Hobby pilots and holidaymakers want a camera drone that comes out of a jacket or day bag, takes steady pictures and brakes for obstacles. We need a foldable camera quadcopter with satellite positioning and a laser obstacle sensor that can look all round. It carries no payload beyond its own cameras.

We sell under several names to large retail chains, which reopen the price every year. We therefore need a low works price at the start and few parts that only one supplier can make.

The owner unfolds it by hand, flies it outdoors in dry weather, and changes the battery without tools. The battery charges on its own from an ordinary USB lead. Arms must not fold in flight, even at full throttle.

| Need | Target or limit |
|---|---|
| Volume | 50,000 a year |
| Works price, battery included | US$70 at most |
| Flight | 0.38 h (23 min) on one charge, 58 W average at 7.4 V |
| Mass ready to fly | aim 468 g, limit 560 g |
| Folded, over its outermost points | 210 x 145 x 125 mm at most |
| Force at an arm's end to fold it | 3 N at most |
| Camera tilt | level to 90° down |
| Camera roll correction | 25° each way |
| Obstacle sensor | eye-safe (laser class 1), 360° round in 1 s or less |
| Battery charging socket | Micro-USB B |

---

**What the numbers demand**

At the 560 g limit each rotor lifts 0.56 x 9.81 / 4 = 1.37 N in hover. The flight uses 58 W x 0.38 h = 22.0 Wh. Two 3,500 mAh cells in series hold 7.4 x 3.5 = 25.9 Wh, so 85% is used and the rest is landing reserve.

I expect hover near 5,000 rpm, still to be tested. At 8,000 rpm thrust grows by (8/5)², from 1.15 N at 468 g to about 2.9 N per rotor. That is the arms' flight load.

**Large rotors, small parcel**

| Choice | Taken | Rejected, and why |
|---|---|---|
| Rotor | 202 mm, folding blades | 150 mm: the rotors' share of power, about 50 W, rises by 202/150 to 67 W. With 8 W of electronics, even a fully drained pack lasts 21 min |
| Arms when folded | two levels | one level: the 13 mm beams lie side by side, their centres 13 mm apart instead of 5, and 130 mm becomes about 146 mm |
| Cells | stacked, 32 mm wide | side by side: the body grows 32 mm, to about 162 mm folded |
| Sensor drive | hobby servo and gears | servo alone turns only 180°; a slip ring and continuous drive add cost |

The front hinges stand 38.5 mm above the rear ones. Folded, the rear hubs reach 46.9 mm above the floor and pass under the nose section at 48 mm. The blades are laid back first, then the rear arms fold, then the front. Open, neighbouring front and rear rotors have almost no gap in plan (202.5 mm between centres), but the same step separates them in height.

The front arms carry long legs. The low tail stands on two belly feet, which saves two legs.

**Hinges that stay open**

Each hinge has two acetal face cams pressed together by a 33 N spring. Their ramps rise at 41° at a mean radius of 3.3 mm. Before friction, opening torque starts at 33 x 3.3 x tan 41° = 95 N mm, against the rotor's 54 N mm peak. With friction I allow 0.13 N m, or 0.13 / 0.113 = 1.2 N at the motor. At the top of the ramp the spring is 0.6 mm shorter and pushes with about 42 N, so the arm then needs 1.5 N.

The cams still stand on their ramps at both ends of the 120° travel, so they press the arm against its stop. Spring and cams are shut between the pin's collar and a clip. The shells therefore carry none of the spring force.

Thrust puts 2.9 x 113 = 328 N mm on the hinge. The pin's bearings are 21 mm apart and take 16 N each. That bends the 3 mm steel pin with at most 16 x 14.4 / 2.65 = 87 MPa.

**Cheap plastic where it is enough**

In the arm's tongue, where the lead channel breaks out, one side wall alone (about 4 x 12.6 mm) would see about 3 MPa. ABS yields near 40 MPa, so even a corner that triples the stress leaves it ample for thrust, and the price aim rules out glass-filled nylon or carbon there. Glass-filled nylon is kept for blades, hubs with their caps, and the gimbal hanger.

At 50,000 a year, injection moulds pay for themselves. They ask for draft, walls near 1.2 mm and troughs open one way.

| Pieces | Material | Process |
|---|---|---|
| Hull, shells, arms, covers, yoke, camera shells, turret housings, servo bracket, tray | ABS | injection moulding; visible airframe painted |
| Battery case | PC-ABS V0 | injection moulding, ultrasonic weld |
| Visor, lamp lenses | PC | injection moulding |
| Hubs, caps, blades, gimbal hanger | PA6-GF30 | injection moulding |
| Cams, turret spindle; servo wheel | acetal; PA6 | injection moulding |
| Hinge pins | C10C steel | cold heading, zinc plated |
| Hinge springs | stainless 304 | coiling |
| Leg pads | EPDM | rubber moulding |
| Cell plate; camera cushion | PC; foam | die cutting |
| Circuit boards | FR4 | reflow |

**Torque at each axis**

| Axis | Needs | Has |
|---|---|---|
| Rotor | about 0.017 N m in hover, to be tested | 0.035 rated, 0.054 peak |
| Camera roll and tilt | 20 g, 5 mm off balance: 1 N mm | 6 N mm rated |
| Sensor pan | 10⁻⁶ kg m² x 210 rad/s² = 0.2 N mm, plus friction | 20 N mm rated |

The gimbal motors drive directly, because gear play would show in the picture. The camera leads pass through a hollow spigot opposite the tilt motor, then through the hollow roll shaft. Four silicone balls isolate the gimbal from the hull.

The servo's 37-tooth wheel drives a 17-tooth pinion, so 165° of servo travel gives 360°. The laser lead twists in the hollow spindle, with no slip ring.

**Bought parts and wiring**

Motors, servo, cameras, laser, video module, cells, bearings and connectors are catalogue types, which gives purchasing a second source in the price talks. One speed controller and one lamp board serve all four arms; swapping two phase wires reverses a motor.

Four motors at 8 A draw 32 A and the rest about 3 A, 35 A in all. The pack's fuse is drawn at 35 A, so full throttle leaves it no margin; It has to give way to a 40 A fuse, which matches the blade connector's rating and isn't in the model yet. Heavy leads run from the blade connector to the flight board. A sleeved lead with a slack loop passes each hinge and is fixed with silicone on both sides. The satellite aerial lies in the nose, clear of the turret. The charger is inside the pack.

**Building and mending it**

1. Complete each arm with its hinge pin, spring and cams; build the gimbal; fit turret, servo, button and satellite board to the top shell.
2. Fit the visor, the flight and gimbal boards and the gimbal in the hull.
3. Set the rear arms half folded and close the belly under them.
4. Set the front arms, solder the leads from above, plug in the top's leads, close the top shell and stick the feet over its rear screws.
5. Fit propellers and slide in the battery.

Propellers unscrew from above. An arm is changed whole, since its cover is cemented.

**Check against the brief**

| Target | Verdict |
|---|---|
| 50,000 a year | the processes suit it, but the output isn't shown: mould cavities, cycle times and assembly hours have to be worked out |
| US$70 | not costed, so a priced parts list is due before release; served by ABS arms, the servo-driven turret, common controllers and catalogue parts |
| 0.38 h at 58 W | 58 W missed on the estimate: it takes 22.0 of 25.9 Wh, but at 503 g the rotors need about 11% more, 50 x 1.11 + 8 = 64 W or 24 Wh in all. That leaves at most 7% to land on instead of 15%, until the mass comes down; flight time to be tested |
| Mass | 468 g aim probably missed: the pieces add up to about 503 g; 560 g limit open, since that sum counts the boards bare and leaves out the leads: 57 g remain for the boards' components and the leads, which have to be weighed. Before release the 35 g, and whatever these add, must come off without softening the arms. Walls of 1.0 mm instead of 1.2 mm save at most a sixth of the ABS outside the arms, roughly 110 g by volume, or 18 g; which other parts give the remaining 17 g has to be worked out, and the model has none of the 35 g saving yet |
| Folded size | met only while the blades lie along the arms, where nothing holds them yet: about 190 x 130 x 110 mm against 210 x 145 x 125 mm |
| Folding force | about 1.2 N at the start, 1.5 N at the top of the ramp; to be tested |
| Open at full throttle | 95 against 54 N mm before friction; to be tested |
| Tilt 90° down | met: stops at 100° down and 30° up |
| Roll 25° | met: stops at 30° |
| Sensor | class 1 module; 360° takes 0.6 s at 600°/s, starting and stopping to be tested |
| Steady pictures, braking for obstacles | neither shown: the silicone balls' isolation at 83 Hz and the stopping distance within the laser's 20 m are to be worked out and tested |
| Tool-free battery, Micro-USB B | met: finger latch, socket in the pack |

Trade-offs I accept, and two faults that are still open (branch fuses and loose blades):
- The lowest arm vibrations are estimated near 50 Hz. Hover is at 83 Hz, so the rotors cross them while spinning up.
- Each motor has three screws, because its fourth hole lies over the lamp and, in front, the leg.
- There are no seals, so it is for dry weather only.
- There is no fuse for each branch, and a shorted arm lead could burn without blowing the pack's fuse. This stays open: each of the flight board's five supply switches must cut out on overcurrent, which the model still lacks and which raises the works price a little: at 12 A for an arm, whose motor peaks at 8 A, and at 5 A for the rest, which draws about 3 A (1 A for the gimbal and 15 W / 7.4 V = 2 A for the 5 V converter). That none of them stops a sound motor at full throttle is to be tested.
- The blades swing freely on their posts, so nothing holds them in place when folded. I can't leave it so: they can swing out past the folded width, and a clip or strap has yet to be designed.
- The tail feet are only 29 mm apart; the wide front legs give the stance.

design.py (build123d, millimetres) builds the pieces and their assembly, and ends with product, the parts list, where each made piece names the folder of its shop programs. Its other words: bodies: what moves as one, the first standing still; joins: how the copies of a body hold; joints: a tree, each at 0 in the pose drawn; after: joints that move first; holds_by: the pair that keeps a setting, or hand, or load; flexible: thin and springy; stops: copies that meet at the end of a range; couples: gears, screws, belts and cables; followers: pushed along until they touch; springs: their two ends; cables: drawn only; order: each copy with the way it comes from, and how far; show: about six seconds of the product at work; comes_out: pulls right out; limbs: a latch, tab or flap that bends as part of its piece; yearly: how many are made in a year; spec: the ratings, loads, sizes and flows of such a product; drives: what moves each axis; tools: tool points with their payload; balances: it walks, flies, swims or balances. Part 1 of 3:

FILE: design.py
"""Folding GPS camera quadcopter with a laser turret. The nose points to -y, the port side to +x."""

import functools
import math

from build123d import *


# Mouldings. Outlines are corners (x, y, radius); a half outline runs from nose to tail on the port side.
WALL = 1.2
RIB = 1.0  # at its tip
DRAFT = 1.0
RIB_DRAFT = 0.6
LEAD_IN = 0.3
# Thread-forming screws: pilot hole, clearance hole, well for the head, boss
SCREW, PILOT, CLEAR, WELL, BOSS = 1.7, 1.3, 2.0, 3.7, 4.0
TINY, TINY_PILOT, TINY_CLEAR, TINY_WELL, TINY_BOSS = 1.4, 1.1, 1.6, 3.0, 3.4
GRIP = 1.3  # plastic under a screw's head
SOCKET = 0.8  # depth of the socket in which a screw tower locates its boss
BOARD = 1.0  # thickness of every circuit board

# Fuselage
KEEL = 10.5  # lower edge of the hull
CHIN = 48  # underside of nose and shoulders
DECK = 53.5  # roof of the battery bay
WAIST = 4  # where the nose section meets the tail section
BROW = 70  # height at which the upper outlines hold
SEAM_ARC = [(-98, 61.8), (10, 68.6), (90, 65.2)]  # (y, z) of the seam between hull and top shell
CROWN_X = (23, 44)
CROWN = [(-106, 63, 62, 58.5), (-80, 69.8, 68.8, 65), (-50, 75.6, 74.1, 69), (-22, 77.6, 75.6, 69.6), (8, 76.3, 73, 65),
         (38, 74.6, 71.3, 62.3), (68, 72.6, 69.3, 60.3), (98, 67.6, 64.4, 55.4)]  # y, then z on the centre line and at CROWN_X
ROOF, LEDGE = 1.4, 2.6  # wall of the top shell, and the underside of its ledge
TOP_PLAN = [(0, -98.9, 80), (26, -93.8, 14), (35, -81, 14), (41.3, -28, 7), (24, 3.5, 14), (24, 52, 300), (20.3, 86.2, 3), (0, 90.4, 55)]
NOSE_PLANS = [(CHIN, [(0, -88.5, 70), (20.5, -84.5, 14), (32, -73, 14), (40.2, -28.7, 7), (22.9, 4.6), (20, 7)]),
              (57, [(0, -94.8, 76), (23.8, -90.2, 14), (33.7, -78, 14), (40.55, -28.45, 7), (23.1, 4.75), (20, 7.2)]),
              (BROW, [(0, -98.4, 80), (25.7, -93.4, 14), (34.7, -80.8, 14), (40.95, -28.1, 7), (23.35, 4.95), (20, 7.5)])]
CHEST_PLANS = [(KEEL, [(22.2, -33, 2), (22.2, 7.5)]), (CHIN + 1, [(22.8, -35.6, 2), (22.8, 7.5)])]
TAIL_PLANS = [(KEEL, [(27, WAIST + 1), (27, 58, 120), (21.6, 87, 3), (0, 91.3, 55)]),
              (BROW, [(23.8, WAIST), (23.8, 52, 300), (20.1, 86, 3), (0, 90.2, 55)])]
MOUTH = 18.3  # half width of the battery's opening in the tail
CREASE_X, CREASE_Y = 23, (-88, -19)
COVER_PLAN = [(0, -38.6, 90), (20, -36, 8), (20, 50, 300), (18.9, 74, 3), (13, 74, 4), (8.5, 68.5, 5)]
LEDGE_PLAN = [(0, -40.1, 90), (21.5, -37.3, 9), (21.5, 40), (26, 40), (26, 75.6), (12, 75.6), (8, 70)]
HATCH_PLAN = [(8, -28.9, 1), (9, -33.5, 1), (17.4, -33.5, 3), (17.4, 54, 2), (8.3, 54, 1), (8.3, 65, 1)]
COVER_SCREWS = [(0, -32.8), (13, 60), (-13, 60)]
COVER_SEAT = 66.5
BUTTON_PLAN = [(4, -40, 1.5), (6.7, -42.6, 2), (5, -51.4, 1.5), (0, -52.8, 12)]
BUTTON_Y, BUTTON_PLAY = -46, 0.35  # it rests on the switch, its flange this far under the shell
VISOR_SILL, VISOR_Y = 56, -79.5
SHELL_SCREWS = [(s * x, y) for x, y in ((27, -69), (29.5, -54), (27.9, -16), (14.5, 80)) for s in (1, -1)]
SHELL_SEATS = [z for z in (60, 60, 65, 60) for _ in (1, -1)]
HINGE_SCREWS = SHELL_SCREWS[2:6]  # ahead of and behind each front hinge; their towers locate the shell
BRACKET_PLAN = [(22, 26.5), (39.7, 33.8, 1.5), (43.2, 58, 1.5), (22, 65.5)]
BRACKET_TOP = Plane((25.5, 28, 38), z_dir=(0.3, -0.09, 1))
BRACKET_BEVEL = 1
BRACKET_SCREWS = [(30.3, 33.8), (30.3, 57)]
BELLY = 7  # underside of the belly cover
REAR_STOPS = [((25.2, 62.5), (38, 58), 14.3, 0), ((30.3, 33.6), (38, 34.6), 18, 120)]  # struts: from, to, lower edge, and the fold that meets them
BELLY_PLAN = [(22, -22.5, 2), (22.1, WAIST + 1.2), (26.9, WAIST + 1.2), *TAIL_PLANS[0][1][1:]]
BELLY_SCREWS = [(s * x, y) for x, y in BRACKET_SCREWS for s in (1, -1)]
DUCT_X, DUCT_Y, DUCT_LOW = 18.7, (9.5, 54), 26.5  # a fence keeps each rear lead's loop out of the battery's way
LEAD_WAY, SIGNAL_WAY = (21.1, 33), (-21.1, 14)  # the rear leads, and those of the video module, rise through the deck here
FINGER_HALF, FINGER_Y = 8.5, 72.5  # opening in the belly under the battery's latch
FEET = SHELL_SCREWS[6:]  # they cover the driver's way to the rear screws
FOOT_D, FOOT_H, DRIVER_WAY = 8, 2.2, 4.2

# Arms: u runs from the hinge pin to the motor, v across, z from the arm's underside
ARM_LENGTH, SWEEP, FOLD = 113, 30, 120
FRONT_PIN, FRONT_OFFSET = (34, -34, 49), -3.5
REAR_PIN, REAR_OFFSET = (35, 46, KEEL), 7.5
ARM_ROOT, ARM_TIP = 6.5, 4.9  # half widths
TAPER_FROM = 27
RIM_ROOT, RIM_TIP, RIDGE_ROOT, RIDGE_TIP = 21.2, 15, 23.3, 18.3  # side wall and cover, at TAPER_FROM and COVER_END
COVER_END, REAR_DROP = 99.8, 1.2  # the rear arms are this much lower at the root
FRONT_ROOT = [(26.5, 3), (12.9, -4.5), (14.6, -10)]
REAR_ROOT = [(16.7, 14), (20.1, 7.5), (23.5, 1)]
FRONT_TONGUE = [(1, 5.8), (-2, 0), (-2, -5.5), (12, -9.55)]
REAR_TONGUE = [(13, 13.55), (-3.5, 4.8), (2.5, -5.5), (12, 1.45)]
TONGUE_LOW, TONGUE_HIGH, KNUCKLE = 3.7, 16.3, 13
ROOT_WALL, ROOT_END = 3.3, 38  # walls of the tongue, which taper in the beam to WALL at u = ROOT_END
FRONT_CHANNEL = [(0, -12), (5, -12), (9, -6.9), (12, -6.55), (21.5, -6.55), (21.5, -2.7), (18.6, -0.2), (13, -0.6), (4, 1)]  # for the leads
REAR_CHANNEL = [(-1, 13), (-1, 3), (6, 2.2), (12, 4.9), (28.5, 4.9), (25.5, 10.1), (13, 10.1), (7.6, 9.4), (6.4, 13)]
FRONT_NECK, REAR_NECK, LEAD_Z = (13.6, -4.5), (14, REAR_OFFSET), 5.7  # the channel narrows here, and the lead is fixed in it
LEAD_D, RELIEF, RELIEF_L = 2.8, 3.3, 3  # an arm's sleeved lead (two cores of 22 AWG in FEP and the throttle line), and the silicone that takes its pull
ARM_SCREWS, ARM_SEAT = [(34, 1), (88, 0)], 2.9
COVER_LIP, LIP_END = 1.5, 96  # the cover's lips reach this far into the arm, from ROOT_END outward
POD_D, POD_H = 25, 14
LEG = [(0.5, -6, 10.5, 5.6), (-18, 1, 10.1, 5.1), (-47.6, 3.6, 9.3, 4.1)]  # z, inner and outer face from the motor's axis, half width
PAD_H = 1.4
AERIAL_SIZE = (20, 4.6, 0.4)  # stuck inside each front leg
LAMP_HALF, LAMP_LOW, LAMP_HIGH = 6.2, 2, 7.6
LAMP_BOARD_U, LAMP_BOARD_SIZE, LENS_FLANGE = 6.4, (16, 7.1), 1.05
ESC_U, ESC_SIZE = 61, (42, 12)  # speed controller

# Hinge: spring and cams are shut between the pin's collar and its clip, so that hull and shell bear none of the spring's force
PIN_D, PIN_FOOT, PIN_TOP = 3, -2.3, 22.1
PIN_PRESS, PIN_BORE, PIN_KNURL = 0.03, 3.06, 6  # the pin is knurled into the arm and turns in a bore at either end
PIN_COLLAR, PIN_COLLAR_H, END_PLAY = 6, 0.9, 0.15
HUB_D, HUB_TOP = 10, 17  # on the knuckle, under the collar
CLIP_GROOVE, CLIP_D, CLIP_H = 2.5, 6, 0.4  # E-clip GB 896, size 2.5
CAM_AF, CAM_LONG, CAM_FLAT, CAM_BASE = 8.3, 10.5, 6.4, 1.8  # a stretched hexagon, which enters its pocket only the right way round
CAM_RADII, CAM_LIFT, CAM_LOBE, CAM_RAMP = (2.5, 4.1), 1.1, 70, 22  # lobe and ramp in degrees; the ramps rise at 41 degrees
CAM_GATE_FLAT = CAM_LONG / 2 - 0.9  # one tip is cut back, so that the gate's scar stands free in the pocket's corner
SHELF = 3.3
SPRING_D, SPRING_WIRE, SPRING_COILS, SPRING_FITTED, SPRING_FREE = 8.2, 1.1, 2.5, 7, 9.3  # 33 N
CAM_RISE = CAM_LIFT * (CAM_LOBE - FOLD / 2) / CAM_RAMP  # open or folded, the cams stand this far up their ramps and press the arm on its stop
CAM_STROKE = CAM_LIFT - CAM_RISE + 0.2
CAM_FLOOR, SPRING_SEAT = SHELF - CAM_BASE, SHELF + CAM_RISE + CAM_LIFT + CAM_BASE
PIN_ROOF = HUB_TOP + PIN_COLLAR_H + END_PLAY
BRACKET_ROOF = KEEL + TONGUE_HIGH + 0.5

# Motor 1806 and propeller: z from the motor's mounting face
MOTOR_SEAT = 8.5  # above the arm's underside
MOTOR_D, MOTOR_H, MOTOR_SHAFT, MOTOR_BASE = 24, 18, 2, 3
MOTOR_HOLES = [(0, 8), (-6, 0), (0, -8), (6, 0)]  # M2 in the 12 x 16 pattern of 1806 motors
MOTOR_SCREWS = MOTOR_HOLES[:3]  # the fourth hole lies over the leg and the lamp
MOTOR_GRIP = 1.5
HUB_SCREWS = [(0, 5.5), (0, -5.5)]  # M1.6
HUB_PLATE, HUB_GRIP, EYE_LOW, EYE_H, CAP_LOW, CAP_H = 3, 1.6, 4.8, 3, 7.9, 2  # above the bell
PIVOT, PIVOT_D, EYE_D, BLADE_GRIP = 8.3, 3.6, 7.6, 1.5
PILLAR_AT, PILLAR_D = (3.3, 2.4), 2.2
BLADE_SWING, BLADE_STOWED = 105, 92
ROTOR_ANGLE = 58.5
# Blade sections: distance from the pivot; leading edge (across, up); trailing edge (across, up); thickness. Up is from the eye's underside.
BLADE = [(2, 3, 1.9, -3, 1.3, 2.3), (5.5, 3.4, 2.5, -3.8, 0.3, 2.2), (9, 4.3, 2.9, -7.4, -1, 2), (13, 5.2, 3.2, -11.8, -2.5, 1.9),
         (18, 5.9, 3.4, -14.9, -3.5, 1.8), (24, 6.4, 3.5, -15.6, -3.6, 1.7), (32, 6.8, 3.5, -14.2, -3, 1.6), (43, 6.9, 3.5, -12, -1.9, 1.5),
         (55, 6.6, 3.6, -9.8, -0.8, 1.4), (67, 6, 3.7, -7.7, 0.5, 1.3), (77, 5.3, 3.8, -5.9, 1.6, 1.2), (84, 4.6, 3.8, -4.7, 2.3, 1.15),
         (88.5, 3.8, 3.8, -3.8, 2.7, 1.1), (91.3, 2.6, 3.7, -2.7, 3, 1.05), (92.9, 1, 3.6, -1.2, 3.3, 1)]
BLADE_LAND = 0.6  # edges end in a flat

# Gimbal
TILT_AT = (0, -77.5, 23.3)
TILT_RANGE, ROLL_RANGE = (-30, 100), (-30, 30)
TILT_TAB, TAB_THICK, TAB_REACH = (5.5, 7.8), 1.4, 2.3  # between these radii a tab of the camera runs from stop to stop in the right yoke
ROLL_FIN_X, ROLL_FIN_Y = 10.5, (-59, -55.6)  # stops on the hanger for the yoke's bar
YOKE_IN, YOKE_OUT, YOKE_R = 13.6, 22.5, 9.8
BAR_FRONT, BAR_BACK, BAR_HALF = 16.5, 23.2, 8.2  # behind the tilt axis
YOKE_DISH, YOKE_FLOOR = 12, 20.4
YOKE_SEAM, YOKE_NOTCH = 16.5, (5.5, 10)
YOKE_SCREWS = [(20.2, 10.6), (20.2, -10.6)]
CAMERA_HALF, CAMERA_R, CAMERA_BACK, CAMERA_FRONT, SNOUT = 13.2, 10.3, 9, 8.3, 11
CAMERA_BEVEL = 0.6
SNOUT_SIZE, GLASS_SIZE, LENS_X = (22, 14), (19, 11, 0.7), 3
CAMERA_SCREWS = [(-7.6, 7.2), (10.6, -7.2)]
SENSOR_SIZE, SENSOR_BACK, HOLDER, HOLDER_TOP, BARREL_D = (11, 8.4), 0.5, 8, 6.4, 7  # camera module
CUSHION_SIZE, CUSHION_RADIUS, CUSHION_SQUEEZE = (5, 8, 1.5), 0.5, 0.5  # the foam behind it, drawn free
GM_D, GM_H, GM_HOLES, GM_SHAFT, GM_FLATS, GM_BORE = 15, 6.5, 3.8, 4.6, 3.7, 2.6  # gimbal motor
GM_NECK = (0.6, 2.7)  # the flats, from the bell's face
SLIT = 0.3  # stays open between the halves that clamp those flats
IDLER, IDLER_X = (6, 10, 3), 9.1  # ball bearing MR106ZZ
HANGER_Y = TILT_AT[1] + BAR_BACK + GM_NECK[0] + GM_H
HANGER_PLATE, HANGER_WALL = 42, 1.4
DAMPERS = [(s * x, y) for x, y in ((7.5, -70), (12, -42)) for s in (1, -1)]  # the yoke rolls past the front pair
HANGER_RIM, HANGER_WAIST = 4.3, -53
DAMPER_NECK, DAMPER_BORE, DAMPER_WALL = 4.4, 2.4, 0.6
GIMBAL_WAY, ROLL_LEAD = (0, -41.5), 10.3  # ways for the leads

# Turret: y from its axis
TURRET_Y = -5.5
PEDESTAL_LOW, PEDESTAL_TOP = 74, 89
PEDESTAL_PLANS = [(PEDESTAL_LOW, (12.7, -19.7, 16.7)), (87.4, (10.7, -17.9, 14.8)), (PEDESTAL_TOP, (9.8, -16.5, 14))]
PEDESTAL_SCREWS, PEDESTAL_SEAT = [(5.4, -12.2), (-5.4, -12.2), (0, 10.1)], 75.4
PANEL_HALF, PANEL_TOP, PANEL_PROUD = 5, 83.5, 0.3  # on either flank of the pedestal
COLLAR_LOW, HEAD_LOW, HEAD_TOP = 89.3, 93.3, 110
COLLAR_PLAN = (9.9, -13.2, 11)
HEAD_PLAN = (11.4, -9.3, 11.8)
EAR_X, EAR_LOW, EAR_TOP = 12.9, 95.5, 107
EYE_Z, BIG_EYE, SMALL_EYE = 101.5, (-3.3, 10), (5.7, 3.6)  # x and diameter
BEZEL_SIZE = (23, 16, 1.9)
LASER_SEAT, LASER_SCREWS = 94.3, [(7.1, 8.2), (-7.1, 8.2)]
JOURNAL_D, JOURNAL_LOW, SPINDLE_BORE, SPINDLE_SCREWS = 11, 78, 3, [(3.4, 0), (-3.4, 0)]
STUB_D, JOURNAL_L = 6, 2.5  # the spindle runs in the pedestal's roof, and just below its pinion in the servo's bracket
JOURNAL_PLAY, STUB_PLAY = 0.2, 0.08  # the stub sets the mesh
MODULE, PINION_TEETH, WHEEL_TEETH, PINION_LOW, WHEEL_LOW, WHEEL_H = 0.5, 17, 37, 68.8, 68.8, 3.6
BACKLASH = 0.04  # off each gear's teeth
SERVO_Y = TURRET_Y - MODULE * (PINION_TEETH + WHEEL_TEETH) / 2
SERVO_Z, SERVO_EARS, SERVO_SPLINE, SERVO_TOP = 57.7, (-19.2, 8.6), 4.8, 13.8  # 9 g micro servo
SERVO_SIZE, SERVO_MID = (22.8, 12.2), -5.3
SERVO_POSTS, SERVO_SEAT = [(-12.5, -29), (-10, TURRET_Y), (10, TURRET_Y)], 67.7
BRIDGE_HALF, BRIDGE_TOP, SERVO_LEAD_X = 6.6, SERVO_SEAT + SOCKET, -3.5

# Battery, its bay and the boards
TRAY_Z, TRAY_END = 19, 85.6
CASE_LOW, CASE_SEAM, CASE_TOP, CASE_WALL = 20.3, 26.5, 53.2, 1.1
CASE_PLAN = [(18, -11, 2), (18, 88, 2), (0, 91.6, 55)]
CELL_SIZE, CELL_Y, CELL_LOW = (32, 78, 13), 47.2, 24.4  # 1.7 mm stay free above them for swelling
CELL_FRONT = CELL_Y - CELL_SIZE[1] / 2
BED_SIZE, BED_RADIUS, BEARERS_X = (31, 78, 0.8), 2, (4, 11.5)  # the plate under the cells, and the ribs under it
THERMISTOR_AT, THERMISTOR_SIZE, THERMISTOR_PADS = (-4.7, 24), (3.6, 10, 0.6), (-5.6, 1.1)
LATCH_ROOT, LATCH_TIP, LATCH_HALF, LATCH_BARB, LATCH_DEEP, LATCH_PRESS = 66, 85.5, 8, 82, 1.3, 6.2  # about 4 N lift it out of the tray
LATCH_BARB_W, LATCH_PAD, LATCH_PAD_Y, LATCH_PAD_LOW = 3.6, (7, 8), 81, 16
PULL_HALF, PULL_Y, PULL_LOW = 7.5, (88.2, 89.9), 11  # the finger that presses the latch draws the pack by this lip
RAIL_PLAY, RAIL_Y, RAIL_TOP = (0.15, 0.45), (10, 72), 26  # at the front and the rear end of the rails
BLADE_LEAD_IN, PLUG_GAP = 0.5, 0.3
PACK_BOARD_AT, PACK_BOARD_SIZE, PACK_SCREWS = (0, -1.4, 23.6), (32, 16), [(13, 3.6), (-13, 3.6)]
PLUG_SIZE, BLADES_X = (12, 7, 4.6), (3, -3)
SOCKET_SCREWS, SOCKET_SEAT = [(10.5, -16), (-10.5, -16)], 24
USB_X, CASE_GATE_X = 11.3, -12
TRAY_SCREWS = [(s * 14, y) for y in (14, 54) for s in (1, -1)]
VIDEO_AT, VIDEO_SIZE = (0, 34, 12.6), (35, 48)
FLOW_Y = 65
FLIGHT_AT, FLIGHT_SIZE, FLIGHT_SCREWS = (0, 42, 57.2), (39, 66), [(s * 16.5, y) for y in (26, 71) for s in (1, -1)]
GPS_AT, GPS_SIZE, GPS_SCREWS = (0, -60, 62), (32, 39), [(s * 12.8, y) for y in (-47, -76) for s in (1, -1)]
PATCH_Y, PATCH_FEED, PATCH_SIZE, SWITCH_H, SWITCH_TRAVEL = -66, 1.5, (18, 18, 4), 4.3, 0.25
# Where leads end: solder pads and sockets, in plan
PACK_PADS, FRONT_PADS, REAR_PADS = [(8.2, 12.6), (3, 12.6)], (16.4, 14), (13.6, LEAD_WAY[1])
PAD_PITCH, POWER_LEAD_D, CORE_D = 2.6, 2.6, 1.2  # the pack's and the cells' leads are 14 AWG in FEP
FLIGHT_SOCKETS = {"laser": (-1, 19.8), "servo": (-4.8, 12.6), "gps": (7.5, 26.4), "gimbal": (8.2, 19.8), "video": (-10, 25.4), "aerial": (16.6, 48)}
GPS_SOCKET_X, DRIVER_SOCKETS_X = 0, {"roll": -11.2, "tilt": 0, "supply": 11.5, "sensor": 12.4}
SENSOR_LEAD_H = 0.9  # over the gimbal board, at the inertial sensor's JST SUR socket
ESC_INLET, ESC_PHASES, ESC_LAMP = -17.6, (-1, 5.6, 12.2), 18.2  # along the speed controller
LAMP_PADS = 1.9  # either side of the lamp board's middle
PACK_VOLTS, MOTOR_AMPS = 7.4, 8
CELL_PADS = [(x, 4.2) for x in (7.2, 2.2, -2.2, -7.2)]
DRIVER_AT, DRIVER_SIZE, DRIVER_SCREWS = (0, -63, 53), (40, 26), [(17, -62), (-17, -62)]


def both(half):
    """A whole outline from its port half."""
    return [*half, *[(-c[0], *c[1:]) for c in reversed(half) if c[0]]]


def oblong(x0, x1, y0, y1, radius=0.0):
    return [(x0, y0, radius), (x1, y0, radius), (x1, y1, radius), (x0, y1, radius)]


def centred(x, y, length, width, radius=0.0):
    return oblong(x - length / 2, x + length / 2, y - width / 2, y + width / 2, radius)


def slope(height, degrees):
    return abs(height) * math.tan(math.radians(degrees))


def outline(corners, inset=0.0, z=0.0):
    """The closed wire through corners at height z, moved inward by inset."""
    points = [Vector(c[0], c[1], z) for c in corners]
    hand = math.copysign(1, sum(a.cross(b).Z for a, b in zip(points, points[1:] + points[:1])))
    bends = []
    for k, point in enumerate(points):
        come, go = (point - points[k - 1]).normalized(), (points[(k + 1) % len(points)] - point).normalized()
        point = point + Vector(-come.Y - go.Y, come.X + go.X) * (hand * inset / (1 + come.dot(go)))
        if len(corners[k]) > 2 and corners[k][2]:
            radius = max(corners[k][2] - inset * math.copysign(1, hand * come.cross(go).Z), 0.25)
            half = math.radians(come.get_angle(go)) / 2
            reach = radius * math.tan(half)
            bends.append((point - come * reach, point + (go - come).normalized() * (radius / math.cos(half) - radius), point + go * reach))
        else:
            bends.append((point,))
    edges = []
    for bend, following in zip(bends, bends[1:] + bends[:1]):
        if len(bend) > 1:
            edges.append(Edge.make_three_point_arc(*bend))
        edges.append(Edge.make_line(bend[-1], following[0]))
    return Wire(edges)


def blend(levels, inset=0.0, ruled=True):
    """A loft through (z, corners) levels."""
    return Solid.make_loft([outline(corners, inset, z) for z, corners in levels], ruled)


def prism(corners, z0, z1, draft=DRAFT, inset=0.0):
    """The outline holds at z0 and narrows by draft toward z1."""
    if not draft:
        return Solid.extrude(Face(outline(corners, inset, z0)), (0, 0, z1 - z0))
    return Solid.make_loft([outline(corners, inset, z0), outline(corners, inset + slope(z1 - z0, draft), z1)], True)


def post(at, z0, z1, d, draft=0.0):
    """A round of diameter d at z0, narrowing by draft toward z1."""
    base = Plane((at[0], at[1], z0), x_dir=(0.6, 0.8, 0), z_dir=(0, 0, z1 - z0))
    return Solid.make_cone(d / 2, d / 2 - slope(z1 - z0, draft), abs(z1 - z0), base) if draft else Solid.make_cylinder(d / 2, abs(z1 - z0), base)


def turned(at, profile):
    """A solid of revolution about the upright through at; profile is (radius, z)."""
    return Solid.revolve(Face(Wire.make_polygon([(at[0] + 0.6 * r, at[1] + 0.8 * r, z) for r, z in profile])), 360, Axis((at[0], at[1], 0), (0, 0, 1)))


def bore(at, mouth, floor, d):
    """A hole with a lead-in at its mouth."""
    lead = math.copysign(LEAD_IN, floor - mouth)
    return turned(at, [(0, mouth), (d / 2 + LEAD_IN, mouth), (d / 2, mouth + lead), (d / 2, floor), (0, floor)])


def spigot(at, tip, root, d):
    """A round with a lead-in at its tip."""
    lead = math.copysign(LEAD_IN, root - tip)
    return turned(at, [(0, tip), (d / 2 - LEAD_IN, tip), (d / 2, tip + lead), (d / 2, root), (0, root)])


def boss(at, tip, root, d=BOSS, draft=RIB_DRAFT):
    """A drafted boss of diameter d at its tip."""
    return post(at, tip, root, d, -draft)


def pilot(at, mouth, depth, d=PILOT):
    """A drafted blind hole for a thread-forming screw; depth is negative downward."""
    return post(at, mouth, mouth + depth, d + 0.08, DRAFT)


def rib(a, b, tip, root, thick=RIB, draft=RIB_DRAFT):
    """A drafted rib from a to b, of that size at its tip."""
    a, b = Vector(a[0], a[1]), Vector(b[0], b[1])
    side = Vector(a.Y - b.Y, b.X - a.X).normalized() * (thick / 2)
    return prism([(p.X, p.Y) for p in (a - side, b - side, b + side, a + side)], tip, root, -draft)


def block(x0, x1, y0, y1, z0, z1):
    return Solid.make_box(abs(x1 - x0), abs(y1 - y0), abs(z1 - z0), Plane((min(x0, x1), min(y0, y1), min(z0, z1))))


def pair(*solids):
    """Port features and their starboard twins."""
    return [*solids, *[s.mirror(Plane.YZ) for s in solids]]


def tower(at, seat, root, well=WELL, grip=GRIP, wall=1.05):
    """A hollow screw tower from root to seat: its outside, and the well for the screw's head."""
    way = math.copysign(1, seat - root)
    return boss(at, seat, root, well + 2 * wall), boss(at, seat - way * grip, root - way * 2, well)


def locating_tower(at, seat, root):
    """A screw tower whose top is a socket for the boss that it holds: its outside, the well, the socket."""
    return *tower(at, seat + SOCKET, root, grip=GRIP + SOCKET), bore(at, seat + SOCKET, seat, BOSS - 0.1)


def cam_plan():
    return [(s * x, s * y, 0.5) for s in (1, -1) for x, y in ((CAM_LONG / 2, 0), (CAM_FLAT / 2, CAM_AF / 2), (-CAM_FLAT / 2, CAM_AF / 2))]


def cam_pocket(mouth, floor, play):
    """The pocket that keys a detent cam, with its lead-in."""
    levels = ((-LEAD_IN, mouth), (0, mouth + math.copysign(LEAD_IN, floor - mouth)), (slope(floor - mouth, 0.8), floor))
    return Solid.make_loft([outline(cam_plan(), inset - play / 2, z) for inset, z in levels], True)


def hinge_foot(front):
    """The boss under a port hinge, and what is cut out of its seat for the fixed cam, the clip and the pin's foot."""
    floor = CAM_FLOOR - CLIP_H - 0.2
    cuts = [cam_pocket(SHELF, CAM_FLOOR, 0.1), post((0, 0), floor, CAM_FLOOR + 0.1, CLIP_D + 0.6), bore((0, 0), floor, PIN_FOOT - 1, PIN_BORE)]
    return arm_place(front) * boss((0, 0), PIN_FOOT - 0.1, 0.1, 6, 30), [arm_place(front) * s for s in cuts]


def arm_place(front, side=1, folded=0.0):
    """The frame of an arm, on its hinge pin; side is 1 to port."""
    x, y, z = FRONT_PIN if front else REAR_PIN
    angle = folded - SWEEP if front else SWEEP - folded
    return Location((side * x, y, z), (0, 0, angle if side > 0 else 180 - angle))


def on_arm(front, u, v, folded=0.0):
    """Where a point of a port arm lies in plan."""
    point = (arm_place(front, 1, folded) * Pos(u, v)).position
    return point.X, point.Y


def axis_v(front):
    return FRONT_OFFSET if front else REAR_OFFSET


# Fuselage

@functools.cache
def crown_face():
    sections = [Edge.make_spline([(-CROWN_X[1], y, edge), (-CROWN_X[0], y, side), (0, y, top), (CROWN_X[0], y, side), (CROWN_X[1], y, edge)],
                                 parameters=[-CROWN_X[1], -CROWN_X[0], 0, *CROWN_X]) for y, top, side, edge in CROWN]
    return Shell.make_loft([Wire([s]) for s in sections]).faces()[0]


def under_crown(drop=0.0):
    return Solid.extrude(crown_face().moved(Pos(0, 0, -drop)), (0, 0, -40))


def over_crown(drop=0.0):
    return Solid.extrude(crown_face().moved(Pos(0, 0, -drop)), (0, 0, 50))


def over_seam(drop=0.0, reach=70):
    """All that lies above the seam between hull and top shell."""
    seam = Edge.make_three_point_arc(*[(-reach, y, z - drop) for y, z in SEAM_ARC])
    axis = Plane(seam.arc_center, x_dir=(0, 0, -1), z_dir=(1, 0, 0))
    return block(-reach, reach, -125, 120, 40, 130).cut(Solid.make_cylinder(seam.radius, 4 * reach, axis.offset(-reach)))


def whole(plans):
    return [(z, both(half)) for z, half in plans]


def nose_body(inset=0.0):
    return blend(whole(NOSE_PLANS), inset, ruled=False)


def chest_room(inset=WALL):
    (z0, low), (_, high) = CHEST_PLANS
    return blend(whole([(z0 + inset, [low[0], (low[1][0], 7.8 + inset)]), (BROW, [(high[0][0] + 0.3, high[0][1] - 1.4, 2), (high[1][0] + 0.3, 8.6 + inset)])]), inset)


def nose_room(inset=WALL):
    return nose_body(inset).cut(block(-60, 60, -110, 20, 40, CHIN + inset))


def battery_bay(inset=WALL):
    (z0, low), (z1, high) = TAIL_PLANS
    return blend(whole([(z0, [(low[0][0], WAIST + 2.3), *low[1:]]), (z1, [(high[0][0], WAIST + 3), *high[1:]])]), inset) & block(-60, 60, -20, 110, 0,
            DECK + WALL - inset)


def battery_mouth(more=0.0):
    return prism(oblong(-MOUTH - more, MOUTH + more, 80, 125), DECK + more, 0, -RIB_DRAFT)


def hinge_pocket():
    """The port front arm swings in here; the cheek's end is its stop."""
    (u0, v0), (u1, v1) = FRONT_TONGUE[2:]
    flank = [on_arm(True, u0 + t * (u1 - u0), v0 + t * (v1 - v0)) for t in (1.5, 0.3)]
    return prism([*flank, (27, -38), (27, -10.5), (47, 0)], FRONT_PIN[2] + SHELF, 80, -RIB_DRAFT)


def visor_notch(drop=0.0):
    return prism(both([(45, -115), (45, VISOR_Y - 5), (24, VISOR_Y + 3)]), VISOR_SILL - drop, 80, -DRAFT)


def bracket_column(z0, z1, inset=0.0):
    return prism(BRACKET_PLAN, z0, z1, DRAFT, inset + math.tan(math.radians(DRAFT)) * (z0 - BRACKET_ROOF))


def bracket_window():
    return prism(oblong(39, 48, 47, 55.5), BRACKET_ROOF + 4.2, BRACKET_ROOF - 1, -DRAFT)


def ear_notch():
    return prism(oblong(22, 30, 27.3, 64.6), KEEL + SHELF, 5, -DRAFT)


def bracket_body(inset=0.0):
    """The roof of the port rear hinge."""
    body = bracket_column(BRACKET_ROOF, 50, inset).split(BRACKET_TOP.offset(-inset), Keep.BOTTOM)
    rim = [edge for edge in body.faces().sort_by(Axis.Z)[-1].edges() if edge.center().X > BRACKET_PLAN[0][0] + 2]
    return body if inset else body.chamfer(BRACKET_BEVEL, None, rim)


def lead_duct():
    """The fence beside the battery, with a ramp at its rear end."""
    plan = [(28, DUCT_Y[0]), (DUCT_X, DUCT_Y[0]), (DUCT_X, DUCT_Y[1]), (26, DUCT_Y[1] + 9), (28, DUCT_Y[1] + 9)]
    return prism(plan, DUCT_LOW, DECK + 0.5, -0.5, -0.45).cut(prism(plan, DUCT_LOW, DECK + 0.5, 0.5, 0.45)) & battery_bay(WALL / 2)


def deck_ways():
    """Plans of the holes in the deck; each runs on up the side wall as a groove."""
    return [centred(s * LEAD_WAY[0], LEAD_WAY[1], RELIEF, RELIEF) for s in (1, -1)] + [centred(*SIGNAL_WAY, RELIEF, 6)]


def stop_rib(start, end, tip, folded):
    """A strut under the bracket's roof that ends on a flank of the rear arm's tongue."""
    return rib(start, end, tip, 45, 2.2, DRAFT).cut(arm_place(False, 1, folded) * tongue(False, 40))


def make_hull():
    tail = blend(whole(TAIL_PLANS))
    roof = BRACKET_ROOF
    shelf = FRONT_PIN[2] + SHELF
    towers = [(locating_tower if at in HINGE_SCREWS else tower)(at, seat, CHIN + 0.5 if at[1] < 0 else DECK + 0.5) for at, seat in zip(SHELL_SCREWS, SHELL_SEATS)]
    pin_roof = KEEL + PIN_ROOF
    foot, foot_cuts = hinge_foot(True)
    with BuildPart() as hull:
        add([tail, blend(whole(CHEST_PLANS)), nose_body()])
        # rear hinge brackets, open underneath, with a window in the outer skirt, ribs round the pin and the arms' stops
        bracket = bracket_body().cut(bracket_body(WALL).cut(tail), bracket_window())
        backing = prism([(20, 20), (28.4, 20), (28.4, 30.6), (26.9, 30.6), (26.9, 55), (25.7, 68), (20, 68)], KEEL + SHELF, 45, -RIB_DRAFT) & bracket_column(KEEL, 45)
        hanging = [backing, boss(REAR_PIN, pin_roof, 45, 6.4), rib((24, REAR_PIN[1]), (40.8, REAR_PIN[1]), pin_roof + 0.2, 45, 1.6),
                   rib((REAR_PIN[0], 34), (REAR_PIN[0], 59), pin_roof + 0.2, 45, 1.2),
                   prism([(29.6, 30.5), (36, 33.1), (36, 34.2), (29.6, 33.8)], roof, 45, -RIB_DRAFT),
                   *[s for at in BRACKET_SCREWS for s in (boss(at, KEEL + SHELF, 45), rib((25, at[1]), at, KEEL + SHELF + 0.5, 45, 2))],
                   *[stop_rib(*stop) for stop in REAR_STOPS], rib(BRACKET_SCREWS[1], (31.5, 60.4), REAR_STOPS[0][2], 45, 3.4)]
        add(pair(bracket, *[s.split(BRACKET_TOP.offset(-WALL + 0.2), Keep.BOTTOM) for s in hanging]))
        # battery bay from below, board bay and nose from above
        add([battery_bay(), battery_mouth()], mode=Mode.SUBTRACT)
        add([prism(both([(23.8, WAIST + 0.7), *TAIL_PLANS[1][1][1:]]), BROW, DECK + WALL, RIB_DRAFT, WALL),
             chest_room(), nose_room()], mode=Mode.SUBTRACT)
        add([*pair(hinge_pocket()), visor_notch(), over_seam()], mode=Mode.SUBTRACT)
        # notches for the belly cover's ears and the rear arms' leads
        add(pair(ear_notch(), prism(oblong(22, 30, 48.5, 54), TRAY_Z + 1, 5, -DRAFT)), mode=Mode.SUBTRACT)
        # front hinge seats, pocket walls and the stops of the open and folded arms
        fold_stop = on_arm(True, 18, FRONT_OFFSET + ARM_ROOT - 0.45, FOLD)
        walls = [boss(FRONT_PIN, shelf, CHIN + 0.5, 12.4),
                 prism([(25.1, -39), (26.1, -39), (26.1, -9.4), (31, -6.8), (30.5, -5.9), (25.1, -8.8)], 65, CHIN + 0.5, -RIB_DRAFT),
                 rib((25.6, fold_stop[1]), (35, fold_stop[1]), shelf - 0.2, CHIN + 0.5, 3.8),
                 rib(SHELL_SCREWS[2], (39, -44.5), SHELL_SEATS[2], CHIN + 0.5, 2.6).cut(hinge_pocket()),  # a strut behind the cheek's end
                 rib(FRONT_PIN, SHELL_SCREWS[2], shelf - 0.2, CHIN + 0.5, 2.4)]
        add(pair(*[s & nose_body(0.3) for s in walls], post(FRONT_PIN, shelf, CHIN, 12.3, DRAFT), foot,
                 rib((25.6, fold_stop[1]), (fold_stop[0] - 0.05, fold_stop[1]), shelf + 6.5, CHIN + 0.5, 3.4)))
        add(pair(*foot_cuts), mode=Mode.SUBTRACT)
        # ducts for the rear leads, and ribs that stop the battery
        add(pair(lead_duct(), rib((SOCKET_SCREWS[0][0], CHEST_PLANS[0][1][0][1] + 0.4), (SOCKET_SCREWS[0][0], CASE_PLAN[0][1]), SOCKET_SEAT - 0.2, KEEL + 0.5, WALL)))
        # towers for the top shell, bosses for boards and battery socket
        add([t[0] for t in towers] + [boss(at, FLIGHT_AT[2], DECK + 0.5) for at in FLIGHT_SCREWS] + [boss(at, DRIVER_AT[2], CHIN + 0.5) for at in DRIVER_SCREWS]
            + [boss(at, SOCKET_SEAT, KEEL + 0.5) for at in SOCKET_SCREWS] + [rib(*SOCKET_SCREWS, SOCKET_SEAT - 1, KEEL + 0.5)])
        add([s for t in towers for s in t[1:]] + [post(at, 50, 70, CLEAR) for at in SHELL_SCREWS] + [post(at, 5, 30, PILOT) for at in SOCKET_SCREWS]
            + [post(at, 50, 60, PILOT) for at in FLIGHT_SCREWS] + [post(at, 45, 60, PILOT) for at in DRIVER_SCREWS]
            + [post(at, 10, KEEL + SHELF + 12, PILOT) for at in BELLY_SCREWS] + pair(bore(REAR_PIN, pin_roof, KEEL + PIN_TOP + 0.3, PIN_BORE))
            + [post(at, 45, 52, DAMPER_NECK) for at in DAMPERS] + [prism(centred(*GIMBAL_WAY, 11, 6, 1.5), 45, 52, 0)]
            + [prism(plan, DECK - 0.01, BROW, -0.5) for plan in deck_ways()], mode=Mode.SUBTRACT)
    return hull.part


def cover_opening(inset, z0=55, z1=90):
    return prism(both(COVER_PLAN), z0, z1, 0, inset)


def make_top_shell():
    pin_roof = FRONT_PIN[2] + PIN_ROOF
    cups = [tower(at, COVER_SEAT - GRIP, 80, BOSS + 0.3) for at in COVER_SCREWS]
    with BuildPart() as shell:
        add(prism(both(TOP_PLAN), 60, 82, DRAFT, -0.1) & under_crown())
        fillet(max(shell.faces(), key=lambda f: f.center().Z).edges(), 1.4)
        add(over_seam(), mode=Mode.INTERSECT)
        # hollow, with a ledge under the top cover
        room = (prism(both(TOP_PLAN), 55, 82, DRAFT, ROOF - 0.2) & under_crown(ROOF)).cut(prism(both(LEDGE_PLAN), 55, 90, 0) & over_crown(LEDGE))
        add([room, cover_opening(-0.15) & over_crown(WALL + 0.03)], mode=Mode.SUBTRACT)
        add(prism(both(HATCH_PLAN), 55, 90, 0), mode=Mode.SUBTRACT)
        add([s & over_crown(0.3) for s in pair(block(CREASE_X - 0.4, CREASE_X + 0.4, *CREASE_Y, 60, 85))], mode=Mode.SUBTRACT)
        # bosses for hull, hinge pins, GPS board and top cover
        inside = under_crown(ROOF / 2)
        add([s & inside for s in [*[boss(at, seat, 80, BOSS - 0.2, DRAFT) for at, seat in zip(SHELL_SCREWS, SHELL_SEATS)],
                                  *[boss(at, GPS_AT[2] + BOARD, 80, BOSS - 0.2, DRAFT) for at in GPS_SCREWS],
                                  *pair(boss(FRONT_PIN, pin_roof, 80, 6.4, DRAFT),
                                        *[rib(FRONT_PIN, at, pin_roof + 0.2, 80, WALL, DRAFT) for at in HINGE_SCREWS[::2]],
                                        rib(HINGE_SCREWS[2], (23.6, -6), pin_roof + 1.4, 80, WALL, DRAFT),
                                        rib((39.8, FRONT_PIN[1]), (20.9, FRONT_PIN[1]), pin_roof + 0.35, 80, 1.4, DRAFT))]]
            + [c[0] & under_crown(1.8) for c in cups])
        add([*[pilot(at, seat, 7) for at, seat in zip(SHELL_SCREWS, SHELL_SEATS)],
             *[pilot(at, GPS_AT[2] + BOARD, 10 if at[1] > PATCH_Y else 5.6) for at in GPS_SCREWS],
             *pair(bore(FRONT_PIN, pin_roof, FRONT_PIN[2] + PIN_TOP + 0.3, PIN_BORE)), *[c[1] for c in cups], *[post(at, 60, 70, CLEAR) for at in COVER_SCREWS],
             prism(both(BUTTON_PLAN), 70, 80, 0, -0.2)], mode=Mode.SUBTRACT)
    return shell.part


def on_turret(points):
    return [(x, y + TURRET_Y) for x, y in points]


def make_top_cover():
    cups = [tower(at, PEDESTAL_SEAT - GRIP, 82, TINY_BOSS + 0.3) for at in on_turret(PEDESTAL_SCREWS)]
    with BuildPart() as cover:
        add(cover_opening(0) & over_crown(WALL))
        add(over_crown(), mode=Mode.SUBTRACT)
        # bosses for top shell and servo bracket, cups for the pedestal, way for the spindle
        add([s & under_crown(WALL / 2) for s in [*[boss(at, COVER_SEAT, 80, BOSS - 0.2, DRAFT) for at in COVER_SCREWS],
                                                 *[boss(at, SERVO_SEAT, 80, BOSS - 0.2, DRAFT) for at in SERVO_POSTS], *[c[0] for c in cups]]])
        add([*[pilot(at, COVER_SEAT, 9.3 if at[1] < 0 else 4.4) for at in COVER_SCREWS], *[pilot(at, SERVO_SEAT, 7.5) for at in SERVO_POSTS],
             *[c[1] for c in cups], *[post(at, 70, 80, TINY_CLEAR) for at in on_turret(PEDESTAL_SCREWS)],
             post((0, TURRET_Y), 70, 82, JOURNAL_D + 3.5)], mode=Mode.SUBTRACT)
    return cover.part


def make_power_button():
    with BuildPart() as button:
        add(prism(both(BUTTON_PLAN), 70, 80, 0) & over_crown(ROOF + BUTTON_PLAY + WALL - 0.1))
        add(over_crown(), mode=Mode.SUBTRACT)
        # flange under the shell and stem to the switch
        add((prism(oblong(-7.8, 7.8, -53.8, -42, 1.5), 68, 80, 0) & over_crown(ROOF + BUTTON_PLAY + WALL)).cut(over_crown(ROOF + BUTTON_PLAY)))
        add(boss((0, BUTTON_Y), GPS_AT[2] + BOARD + SWITCH_H, 74.2, 2.6))
    return button.part


def make_nose_visor():
    with BuildPart() as visor:
        add(nose_body(WALL + 0.08))
        add(nose_body(2 * WALL + 0.2), mode=Mode.SUBTRACT)
        add(prism(both([(45, -115), (45, VISOR_Y - 2), (20, VISOR_Y + 8)]), VISOR_SILL - 2.5, 80, -DRAFT), mode=Mode.INTERSECT)
        add(over_seam(0.2), mode=Mode.SUBTRACT)
    return visor.part


def ear_plan():
    return [(25.2, 27.9), *BRACKET_PLAN[1:3], (25.2, 64.3)]


def belly_body(inset=0.0):
    return Solid.make_loft([outline(both(BELLY_PLAN), inset + 0.9, BELLY + inset), outline(both(BELLY_PLAN), inset - 0.26 * inset, KEEL + inset)], True)


def belly_sill():
    """Closes the hull's tail under the battery."""
    curve = both([(MOUTH + 0.15, 80), (MOUTH + 0.15, 87.3), (0, 91.1, 55)])
    sill = prism(curve, KEEL, TRAY_Z + 1, DRAFT).fuse(prism(curve, KEEL, BELLY, -DRAFT) & belly_body(0.3).cut(block(-30, 30, 70, 95, KEEL, 20)))
    return sill.cut(prism(both([(25, 75), (25, 84.2), (0, 89.4, 55)]), BELLY, TRAY_Z + 2, -RIB_DRAFT))


def finger_way(more=0.0, z0=BELLY - 1, z1=TRAY_Z + 2):
    return prism(oblong(-FINGER_HALF, FINGER_HALF, FINGER_Y, 100, 3), z0, z1, RIB_DRAFT, slope(z0 - BELLY + 1, RIB_DRAFT) - more)


def make_belly_cover():
    """, but for its ears."""
    shelf = KEEL + SHELF
    foot, foot_cuts = hinge_foot(False)
    with BuildPart() as belly:
        add(belly_body())
        add(belly_body(WALL), mode=Mode.SUBTRACT)
        add(belly_sill())
        # a finger goes in here, from below or behind, to the battery's latch and lip; the walls round it carry the tray's end
        add(finger_way(WALL, BELLY + 0.5, TRAY_Z) & block(-20, 20, 60, TRAY_END + 2.7, 0, 30))
        add(finger_way(), mode=Mode.SUBTRACT)
        # ears that carry the rear hinges, each with a boss for the pin's foot
        add(pair(prism(ear_plan(), KEEL, shelf), prism(oblong(25.1, 28, 27.8, 64.4), BELLY, KEEL + 0.2, 0) & belly_body(0.3), foot))
        add(pair(*foot_cuts, *[boss(at, shelf - GRIP, KEEL - 1, WELL) for at in BRACKET_SCREWS]), mode=Mode.SUBTRACT)
        # feet, posts for video module and tray, seat for the downward camera, front screw towers
        fronts = [tower(at, KEEL, BELLY + 0.5) for at in SOCKET_SCREWS]
        add([post(at, FOOT_H, BELLY + 0.5, FOOT_D + 0.6, -8) for at in FEET] + [boss(at, VIDEO_AT[2], BELLY + 0.5) for at in TRAY_SCREWS]
            + [t[0] for t in fronts] + [prism(centred(0, FLOW_Y, 10.6, 10.6, 0.4), BELLY + 0.5, BELLY + 4, 0)])
        add([post(at, FOOT_H + WALL, BELLY + 2, FOOT_D - 1.5, -8) for at in FEET] + [post(at, BELLY + 0.9, 20, PILOT) for at in TRAY_SCREWS] + [t[1] for t in fronts]
            + [post(at, 0, BELLY, DRIVER_WAY) for at in FEET] + [post(at, 5, 20, CLEAR) for at in SOCKET_SCREWS + BELLY_SCREWS]
            + [prism(centred(0, FLOW_Y, 8.2, 8.2), BELLY + WALL, BELLY + 5, 0), post((0, FLOW_Y), 5, 12, 5.3)], mode=Mode.SUBTRACT)
        with BuildSketch(Plane.XY.offset(BELLY - 1)):  # cooling slots
            with Locations((0, 24), (0, 43)):
                with GridLocations(3.6, 0, 6, 1):
                    SlotOverall(15, 1.6, rotation=90)
            with Locations((0, 34)):
                with GridLocations(40, 19, 2, 2):
                    SlotOverall(15, 1.6, rotation=90)
        extrude(amount=3, mode=Mode.SUBTRACT)
    return belly.part


def make_battery_tray():
    cups = [tower(at, VIDEO_AT[2] + BOARD, TRAY_Z + 0.5) for at in TRAY_SCREWS]
    with BuildPart() as tray:
        add(prism(both([(19.7, 8, 1), (19.7, 76, 3), (17.5, TRAY_END, 1)]), TRAY_Z, TRAY_Z + WALL, 0))
        add(pair(rib(*[(CASE_PLAN[0][0] + play + RIB / 2, y) for play, y in zip(RAIL_PLAY, RAIL_Y)], RAIL_TOP, TRAY_Z + 0.5)) + [c[0] for c in cups])
        add([c[1] for c in cups] + [post(at, 10, 20, CLEAR) for at in TRAY_SCREWS], mode=Mode.SUBTRACT)
        with BuildSketch(Plane.XY.offset(TRAY_Z)):
            with Locations((0, 24), (0, 48)):
                RectangleRounded(18, 19, 3)
            with Locations((0, LATCH_BARB - 2.3)):  # the latch's barbs drop in here, and its pad runs out between their catches
                Rectangle(2 * LATCH_HALF + 1, 5)
            with Locations((0, LATCH_PAD_Y + 1)):
                Rectangle(LATCH_PAD[0] + 1.2, LATCH_PAD[1] + 3.4)
            with Locations(*FEET):
                Circle(DRIVER_WAY / 2)
        extrude(amount=WALL, mode=Mode.SUBTRACT)
    return tray.part

# Arms and hinges

def arm_plan(front, shift=0.0, end=ARM_LENGTH - 9):
    """An arm seen from above; shift moves its root outward."""
    v = axis_v(front)
    tip = ARM_ROOT + (ARM_TIP - ARM_ROOT) * (end - TAPER_FROM) / (COVER_END - TAPER_FROM)
    root = [(u + shift, w) for u, w in (FRONT_ROOT if front else REAR_ROOT)]
    return [*root, (TAPER_FROM + 4, v - ARM_ROOT), (end, v - tip), (end, v + tip), (TAPER_FROM + 4, v + ARM_ROOT)]


def arm_slope(front, root, tip):
    """The plane through a height at the arm's root and one at its tip."""
    root -= 0 if front else REAR_DROP
    return Plane((TAPER_FROM, 0, root), x_dir=(COVER_END - TAPER_FROM, 0, tip - root), z_dir=(root - tip, 0, COVER_END - TAPER_FROM))


def root_relief(front):
    """The room round the tongue; the beam's end leans away from it."""
    root = FRONT_ROOT if front else REAR_ROOT
    return prism([(root[0][0], 50), *root, (root[-1][0], -50), (-40, -50), (-40, 50)], TONGUE_LOW, 50, -RIB_DRAFT, -0.4)


def pod_relief(v):
    return post((ARM_LENGTH, v), POD_H, 30, POD_D + 0.3)


def pod_room(v):
    return post((ARM_LENGTH, v), POD_H + 1, WALL, POD_D - 2 * WALL, DRAFT)


def arm_room(front):
    v, more = axis_v(front), ROOT_WALL - WALL
    (u0, v0), (u1, v1), (u2, v2), _, *tips, _ = arm_plan(front, 0.9 + more, ARM_LENGTH - 6)
    inward = lambda u, w: (u + (u1 - u) * more / abs(w - v1), w - math.copysign(more, w - v))
    half = ARM_ROOT + (ARM_TIP - ARM_ROOT) * (ROOT_END - TAPER_FROM - 4) / (COVER_END - TAPER_FROM - 4)
    return prism([inward(u0, v0), (u1, v1), inward(u2, v2), (ROOT_END, v - half), *tips, (ROOT_END, v + half)], RIM_ROOT + 3, WALL, DRAFT, WALL - 0.05)


def tongue_plan(front, shifts):
    """The tongue reaches into the arm's root by these shifts."""
    v, half = axis_v(front), ARM_ROOT - 0.45
    root = [(u + shift, max(min(w, v + half), v - half)) for (u, w), shift in zip(FRONT_ROOT if front else REAR_ROOT, shifts)]
    return [*root[::-1], *([(14, v + half)] if front else []), *(FRONT_TONGUE if front else REAR_TONGUE)]


def tongue(front, top=TONGUE_HIGH):
    return prism(tongue_plan(front, (2.5, 2.5, 2.5)), TONGUE_LOW, top)


def tongue_room(front):
    """A channel for the leads from the knuckle into the beam, open underneath and cored up to the tongue's roof."""
    plan = FRONT_CHANNEL if front else REAR_CHANNEL
    core = prism(tongue_plan(front, (20, 20, 20)), -2, TONGUE_HIGH - ROOT_WALL, DRAFT, ROOT_WALL - 0.3) & prism(plan, -2, TONGUE_HIGH, DRAFT, 0.02)
    u, v = FRONT_NECK if front else REAR_NECK
    neck = rib((u, v - 6), (u, v + 6), -3, TONGUE_HIGH, 1.6, DRAFT).cut(prism(centred(u, v, 9, RELIEF - 0.1), 9.2, -4, -RIB_DRAFT))
    return prism(plan, -2, 8.8, DRAFT).fuse(core).cut(neck, boss((0, 0), -3, TONGUE_HIGH, KNUCKLE - 0.9, DRAFT))


def leg_body(v, inset=0.0):
    rows = [(WALL + 0.5, *LEG[0][1:]), *LEG[1:-1], (LEG[-1][0] - 0.5, *LEG[-1][1:])] if inset else LEG
    return blend([(z, oblong(ARM_LENGTH + u0, ARM_LENGTH + u1, v - half, v + half, 1.6)) for z, u0, u1, half in rows], inset)


def motor_towers(front):
    """In a front arm the inner tower runs on down into the leg."""
    v = axis_v(front)
    room = post((ARM_LENGTH, v), 0.5, POD_H, POD_D - 0.8).fuse(*[leg_body(v, 0.4)] * front)
    towers = [tower((ARM_LENGTH + x, v + y), MOTOR_SEAT, -9 if front and x else 0.5, 4.3, MOTOR_GRIP, WALL) for x, y in MOTOR_SCREWS]
    return [(outside & room, well) for outside, well in towers]


def lamp_window(v, more=0.0):
    return block(ARM_LENGTH + 9.3, ARM_LENGTH + 45, v - LAMP_HALF - more, v + LAMP_HALF + more, LAMP_LOW - more, LAMP_HIGH + more)


def make_arm(front):
    v = axis_v(front)
    motor = (ARM_LENGTH, v)
    pod = post(motor, POD_H, 0, POD_D, DRAFT)
    seats = motor_towers(front) + [tower((u, v + w), ARM_SEAT, 0.5) for u, w in ARM_SCREWS]
    with BuildPart() as arm:
        add(prism(arm_plan(front), RIM_ROOT + 3, 0, DRAFT, -0.05))
        split(bisect_by=arm_slope(front, RIM_ROOT, RIM_TIP), keep=Keep.BOTTOM)
        add([pod_relief(v), root_relief(front)], mode=Mode.SUBTRACT)
        add([pod, tongue(front), post((0, 0), TONGUE_LOW, TONGUE_HIGH, KNUCKLE, DRAFT), boss((0, 0), HUB_TOP, TONGUE_HIGH - 0.5, HUB_D, DRAFT)]
            + ([leg_body(v)] if front else []))
        # beam and pod are hollow from above, the tongue from below
        add([arm_room(front), pod_room(v), tongue_room(front)] + ([leg_body(v, WALL)] if front else []), mode=Mode.SUBTRACT)
        # the knuckle's pocket for spring and cam
        add([Rot(0, 0, -FOLD / 2 if front else FOLD / 2) * cam_pocket(TONGUE_LOW, SPRING_SEAT + CAM_STROKE + 0.2, 0.35),
             post((0, 0), SPRING_SEAT + CAM_STROKE, SPRING_SEAT + SPRING_FITTED, CAM_AF + 0.22, 0.8)], mode=Mode.SUBTRACT)
        add(boss((0, 0), SPRING_SEAT + CAM_STROKE, TONGUE_HIGH - 0.5, 5.5, DRAFT))
        # seats for motor, cover, speed controller and lamp board
        esc = [ESC_U + s * ESC_SIZE[0] / 2 for s in (1, -1)]
        webs = [rib((ARM_LENGTH, v + s * 8), (ARM_LENGTH, v + s * 13), MOTOR_SEAT, 0.5, 6) & post(motor, 0, POD_H, POD_D - 1.2) for s in (1, -1)]
        webs += [rib((u, v + w), (u, v + ARM_ROOT - 1), ARM_SEAT, 0.5, 5.4) for u, w in ARM_SCREWS if w]
        add([t[0] for t in seats] + webs + [prism(centred(u, v, 4, 3.6), 0.5, 3.8, 0) for u in esc]
            + [rib((ARM_LENGTH + LAMP_BOARD_U - 0.85, v + s * 7.3), (ARM_LENGTH + LAMP_BOARD_U - 0.85, v + s * 10.2), 6, 0.5, 1.3) for s in (1, -1)])
        add([t[1] for t in seats] + [post((ARM_LENGTH + x, v + y), 0, 12, 2.3) for x, y in MOTOR_SCREWS]
            + [post((u, v + w), 0, 6, CLEAR) for u, w in ARM_SCREWS]
            + [block(esc[0] + 0.1, esc[1] - 0.1, v - BOARD / 2 - 0.05, v + BOARD / 2 + 0.05, WALL + 0.1, 5),
               bore((0, 0), HUB_TOP, SPRING_SEAT, PIN_D - PIN_PRESS), lamp_window(v)], mode=Mode.SUBTRACT)
    return arm.part


def make_arm_cover(front):
    v = axis_v(front)
    rim, ridge = arm_slope(front, RIM_ROOT, RIM_TIP), arm_slope(front, RIDGE_ROOT, RIDGE_TIP)
    plan = [(u + 0.7 * (k < 3), w) for k, (u, w) in enumerate(arm_plan(front, 0, COVER_END))]
    chamfers = [(0.3, 0.5), (0.3, 0), (0.3, 0.5), (0, 0.6), (-0.3, 1.9), (-0.3, 1.9), (0, 0.6)]  # the bevel widens toward the motor
    top = [(u + along, w - math.copysign(across, w - v)) for (u, w), (along, across) in zip(plan, chamfers)]

    def laid(corners, plane, inset=0.0, drop=0.0):
        flat = [e.position_at(0) for e in outline(corners, inset).edges()]
        return Wire.make_polygon([(p.X, p.Y, plane.origin.Z - drop - (p.X - TAPER_FROM) * plane.z_dir.X / plane.z_dir.Z) for p in flat])

    with BuildPart() as cover:
        add(Solid.make_loft([laid(plan, rim), laid(top, ridge)], True))
        add(Solid.make_loft([laid(plan, rim, 1.25, 0.2), laid(top, ridge, 1.1, 1.1)], True), mode=Mode.SUBTRACT)
        # lips, cemented into the arm, close the beam against twisting
        walls = [ARM_ROOT + (ARM_TIP - ARM_ROOT) * (u - TAPER_FROM - 4) / (COVER_END - TAPER_FROM - 4) - WALL - 0.15 - RIB / 2 for u in (ROOT_END + 1, LIP_END)]
        add([rib((ROOT_END + 1, v + s * walls[0]), (LIP_END, v + s * walls[1]), 12, 26, draft=0)
             .split(rim.offset(-COVER_LIP), Keep.TOP).split(rim.offset(COVER_LIP), Keep.BOTTOM) for s in (1, -1)])
        # screw bosses, and keepers that hold the speed controller
        esc_top = WALL + 0.1 + ESC_SIZE[1]
        keepers = [ESC_U + s * (ESC_SIZE[0] / 2 - 1) for s in (1, -1)]
        add([s.split(ridge.offset(-0.6), Keep.BOTTOM)
             for s in [*[boss((u, v + w), ARM_SEAT, 30, BOSS - 0.3) for u, w in ARM_SCREWS],
                       *[rib((u, v - 1.8), (u, v + 1.8), esc_top - 1.5, 30) for u in keepers]]])
        add([*[pilot((u, v + w), ARM_SEAT, 6) for u, w in ARM_SCREWS],
             block(keepers[0] + 2, keepers[1] - 2, v - BOARD / 2 - 0.05, v + BOARD / 2 + 0.05, 0, esc_top)], mode=Mode.SUBTRACT)
    return cover.part


def mirrored(shape):
    with BuildPart() as twin:
        add(shape)
        mirror(about=Plane.XZ, mode=Mode.REPLACE)
    return twin.part


@functools.cache
def make_front_left_arm():
    return make_arm(True)


def make_front_right_arm():
    return mirrored(make_front_left_arm())


@functools.cache
def make_rear_left_arm():
    return make_arm(False)


def make_rear_right_arm():
    return mirrored(make_rear_left_arm())


def make_front_left_cover():
    return make_arm_cover(True)


def make_front_right_cover():
    return mirrored(make_arm_cover(True))


def make_rear_left_cover():
    return make_arm_cover(False)


def make_rear_right_cover():
    return mirrored(make_arm_cover(False))


def make_detent_cam():
    """Two of these face each other in each hinge and hold 0.13 N m, ramps and pocket greased."""
    def sector(middle, span, z, inner, outer):
        ring = [[Vector(r * math.cos(math.radians(middle + t * span / 2)), r * math.sin(math.radians(middle + t * span / 2)), z) for t in (-1, 0, 1)]
                for r in (inner, outer)]
        return Wire([Edge.make_three_point_arc(*ring[0]), Edge.make_line(ring[0][2], ring[1][2]), Edge.make_three_point_arc(*ring[1][::-1]),
                     Edge.make_line(ring[1][0], ring[0][0])])

    with BuildPart() as cam:
        add(prism(cam_plan(), 0, CAM_BASE, 0))
        add([Solid.make_loft([sector(a, CAM_LOBE + CAM_RAMP - 0.2, CAM_BASE, *CAM_RADII), sector(a, CAM_LOBE - CAM_RAMP - 0.2, CAM_BASE + CAM_LIFT, *CAM_RADII)], True)
             for a in (0, 180)])
        add(bore((0, 0), CAM_BASE, 0, PIN_D + 0.15), mode=Mode.SUBTRACT)
        split(bisect_by=Plane.YZ.offset(CAM_GATE_FLAT), keep=Keep.BOTTOM)
    return cam.part


def make_ring(outer, inner, height):
    with BuildPart() as ring:
        with BuildSketch():
            Circle(outer / 2)
            Circle(inner / 2, mode=Mode.SUBTRACT)
        extrude(amount=height)
    return ring.part


def make_detent_spring():
    return make_ring(SPRING_D, SPRING_D - 2 * SPRING_WIRE, SPRING_FITTED)
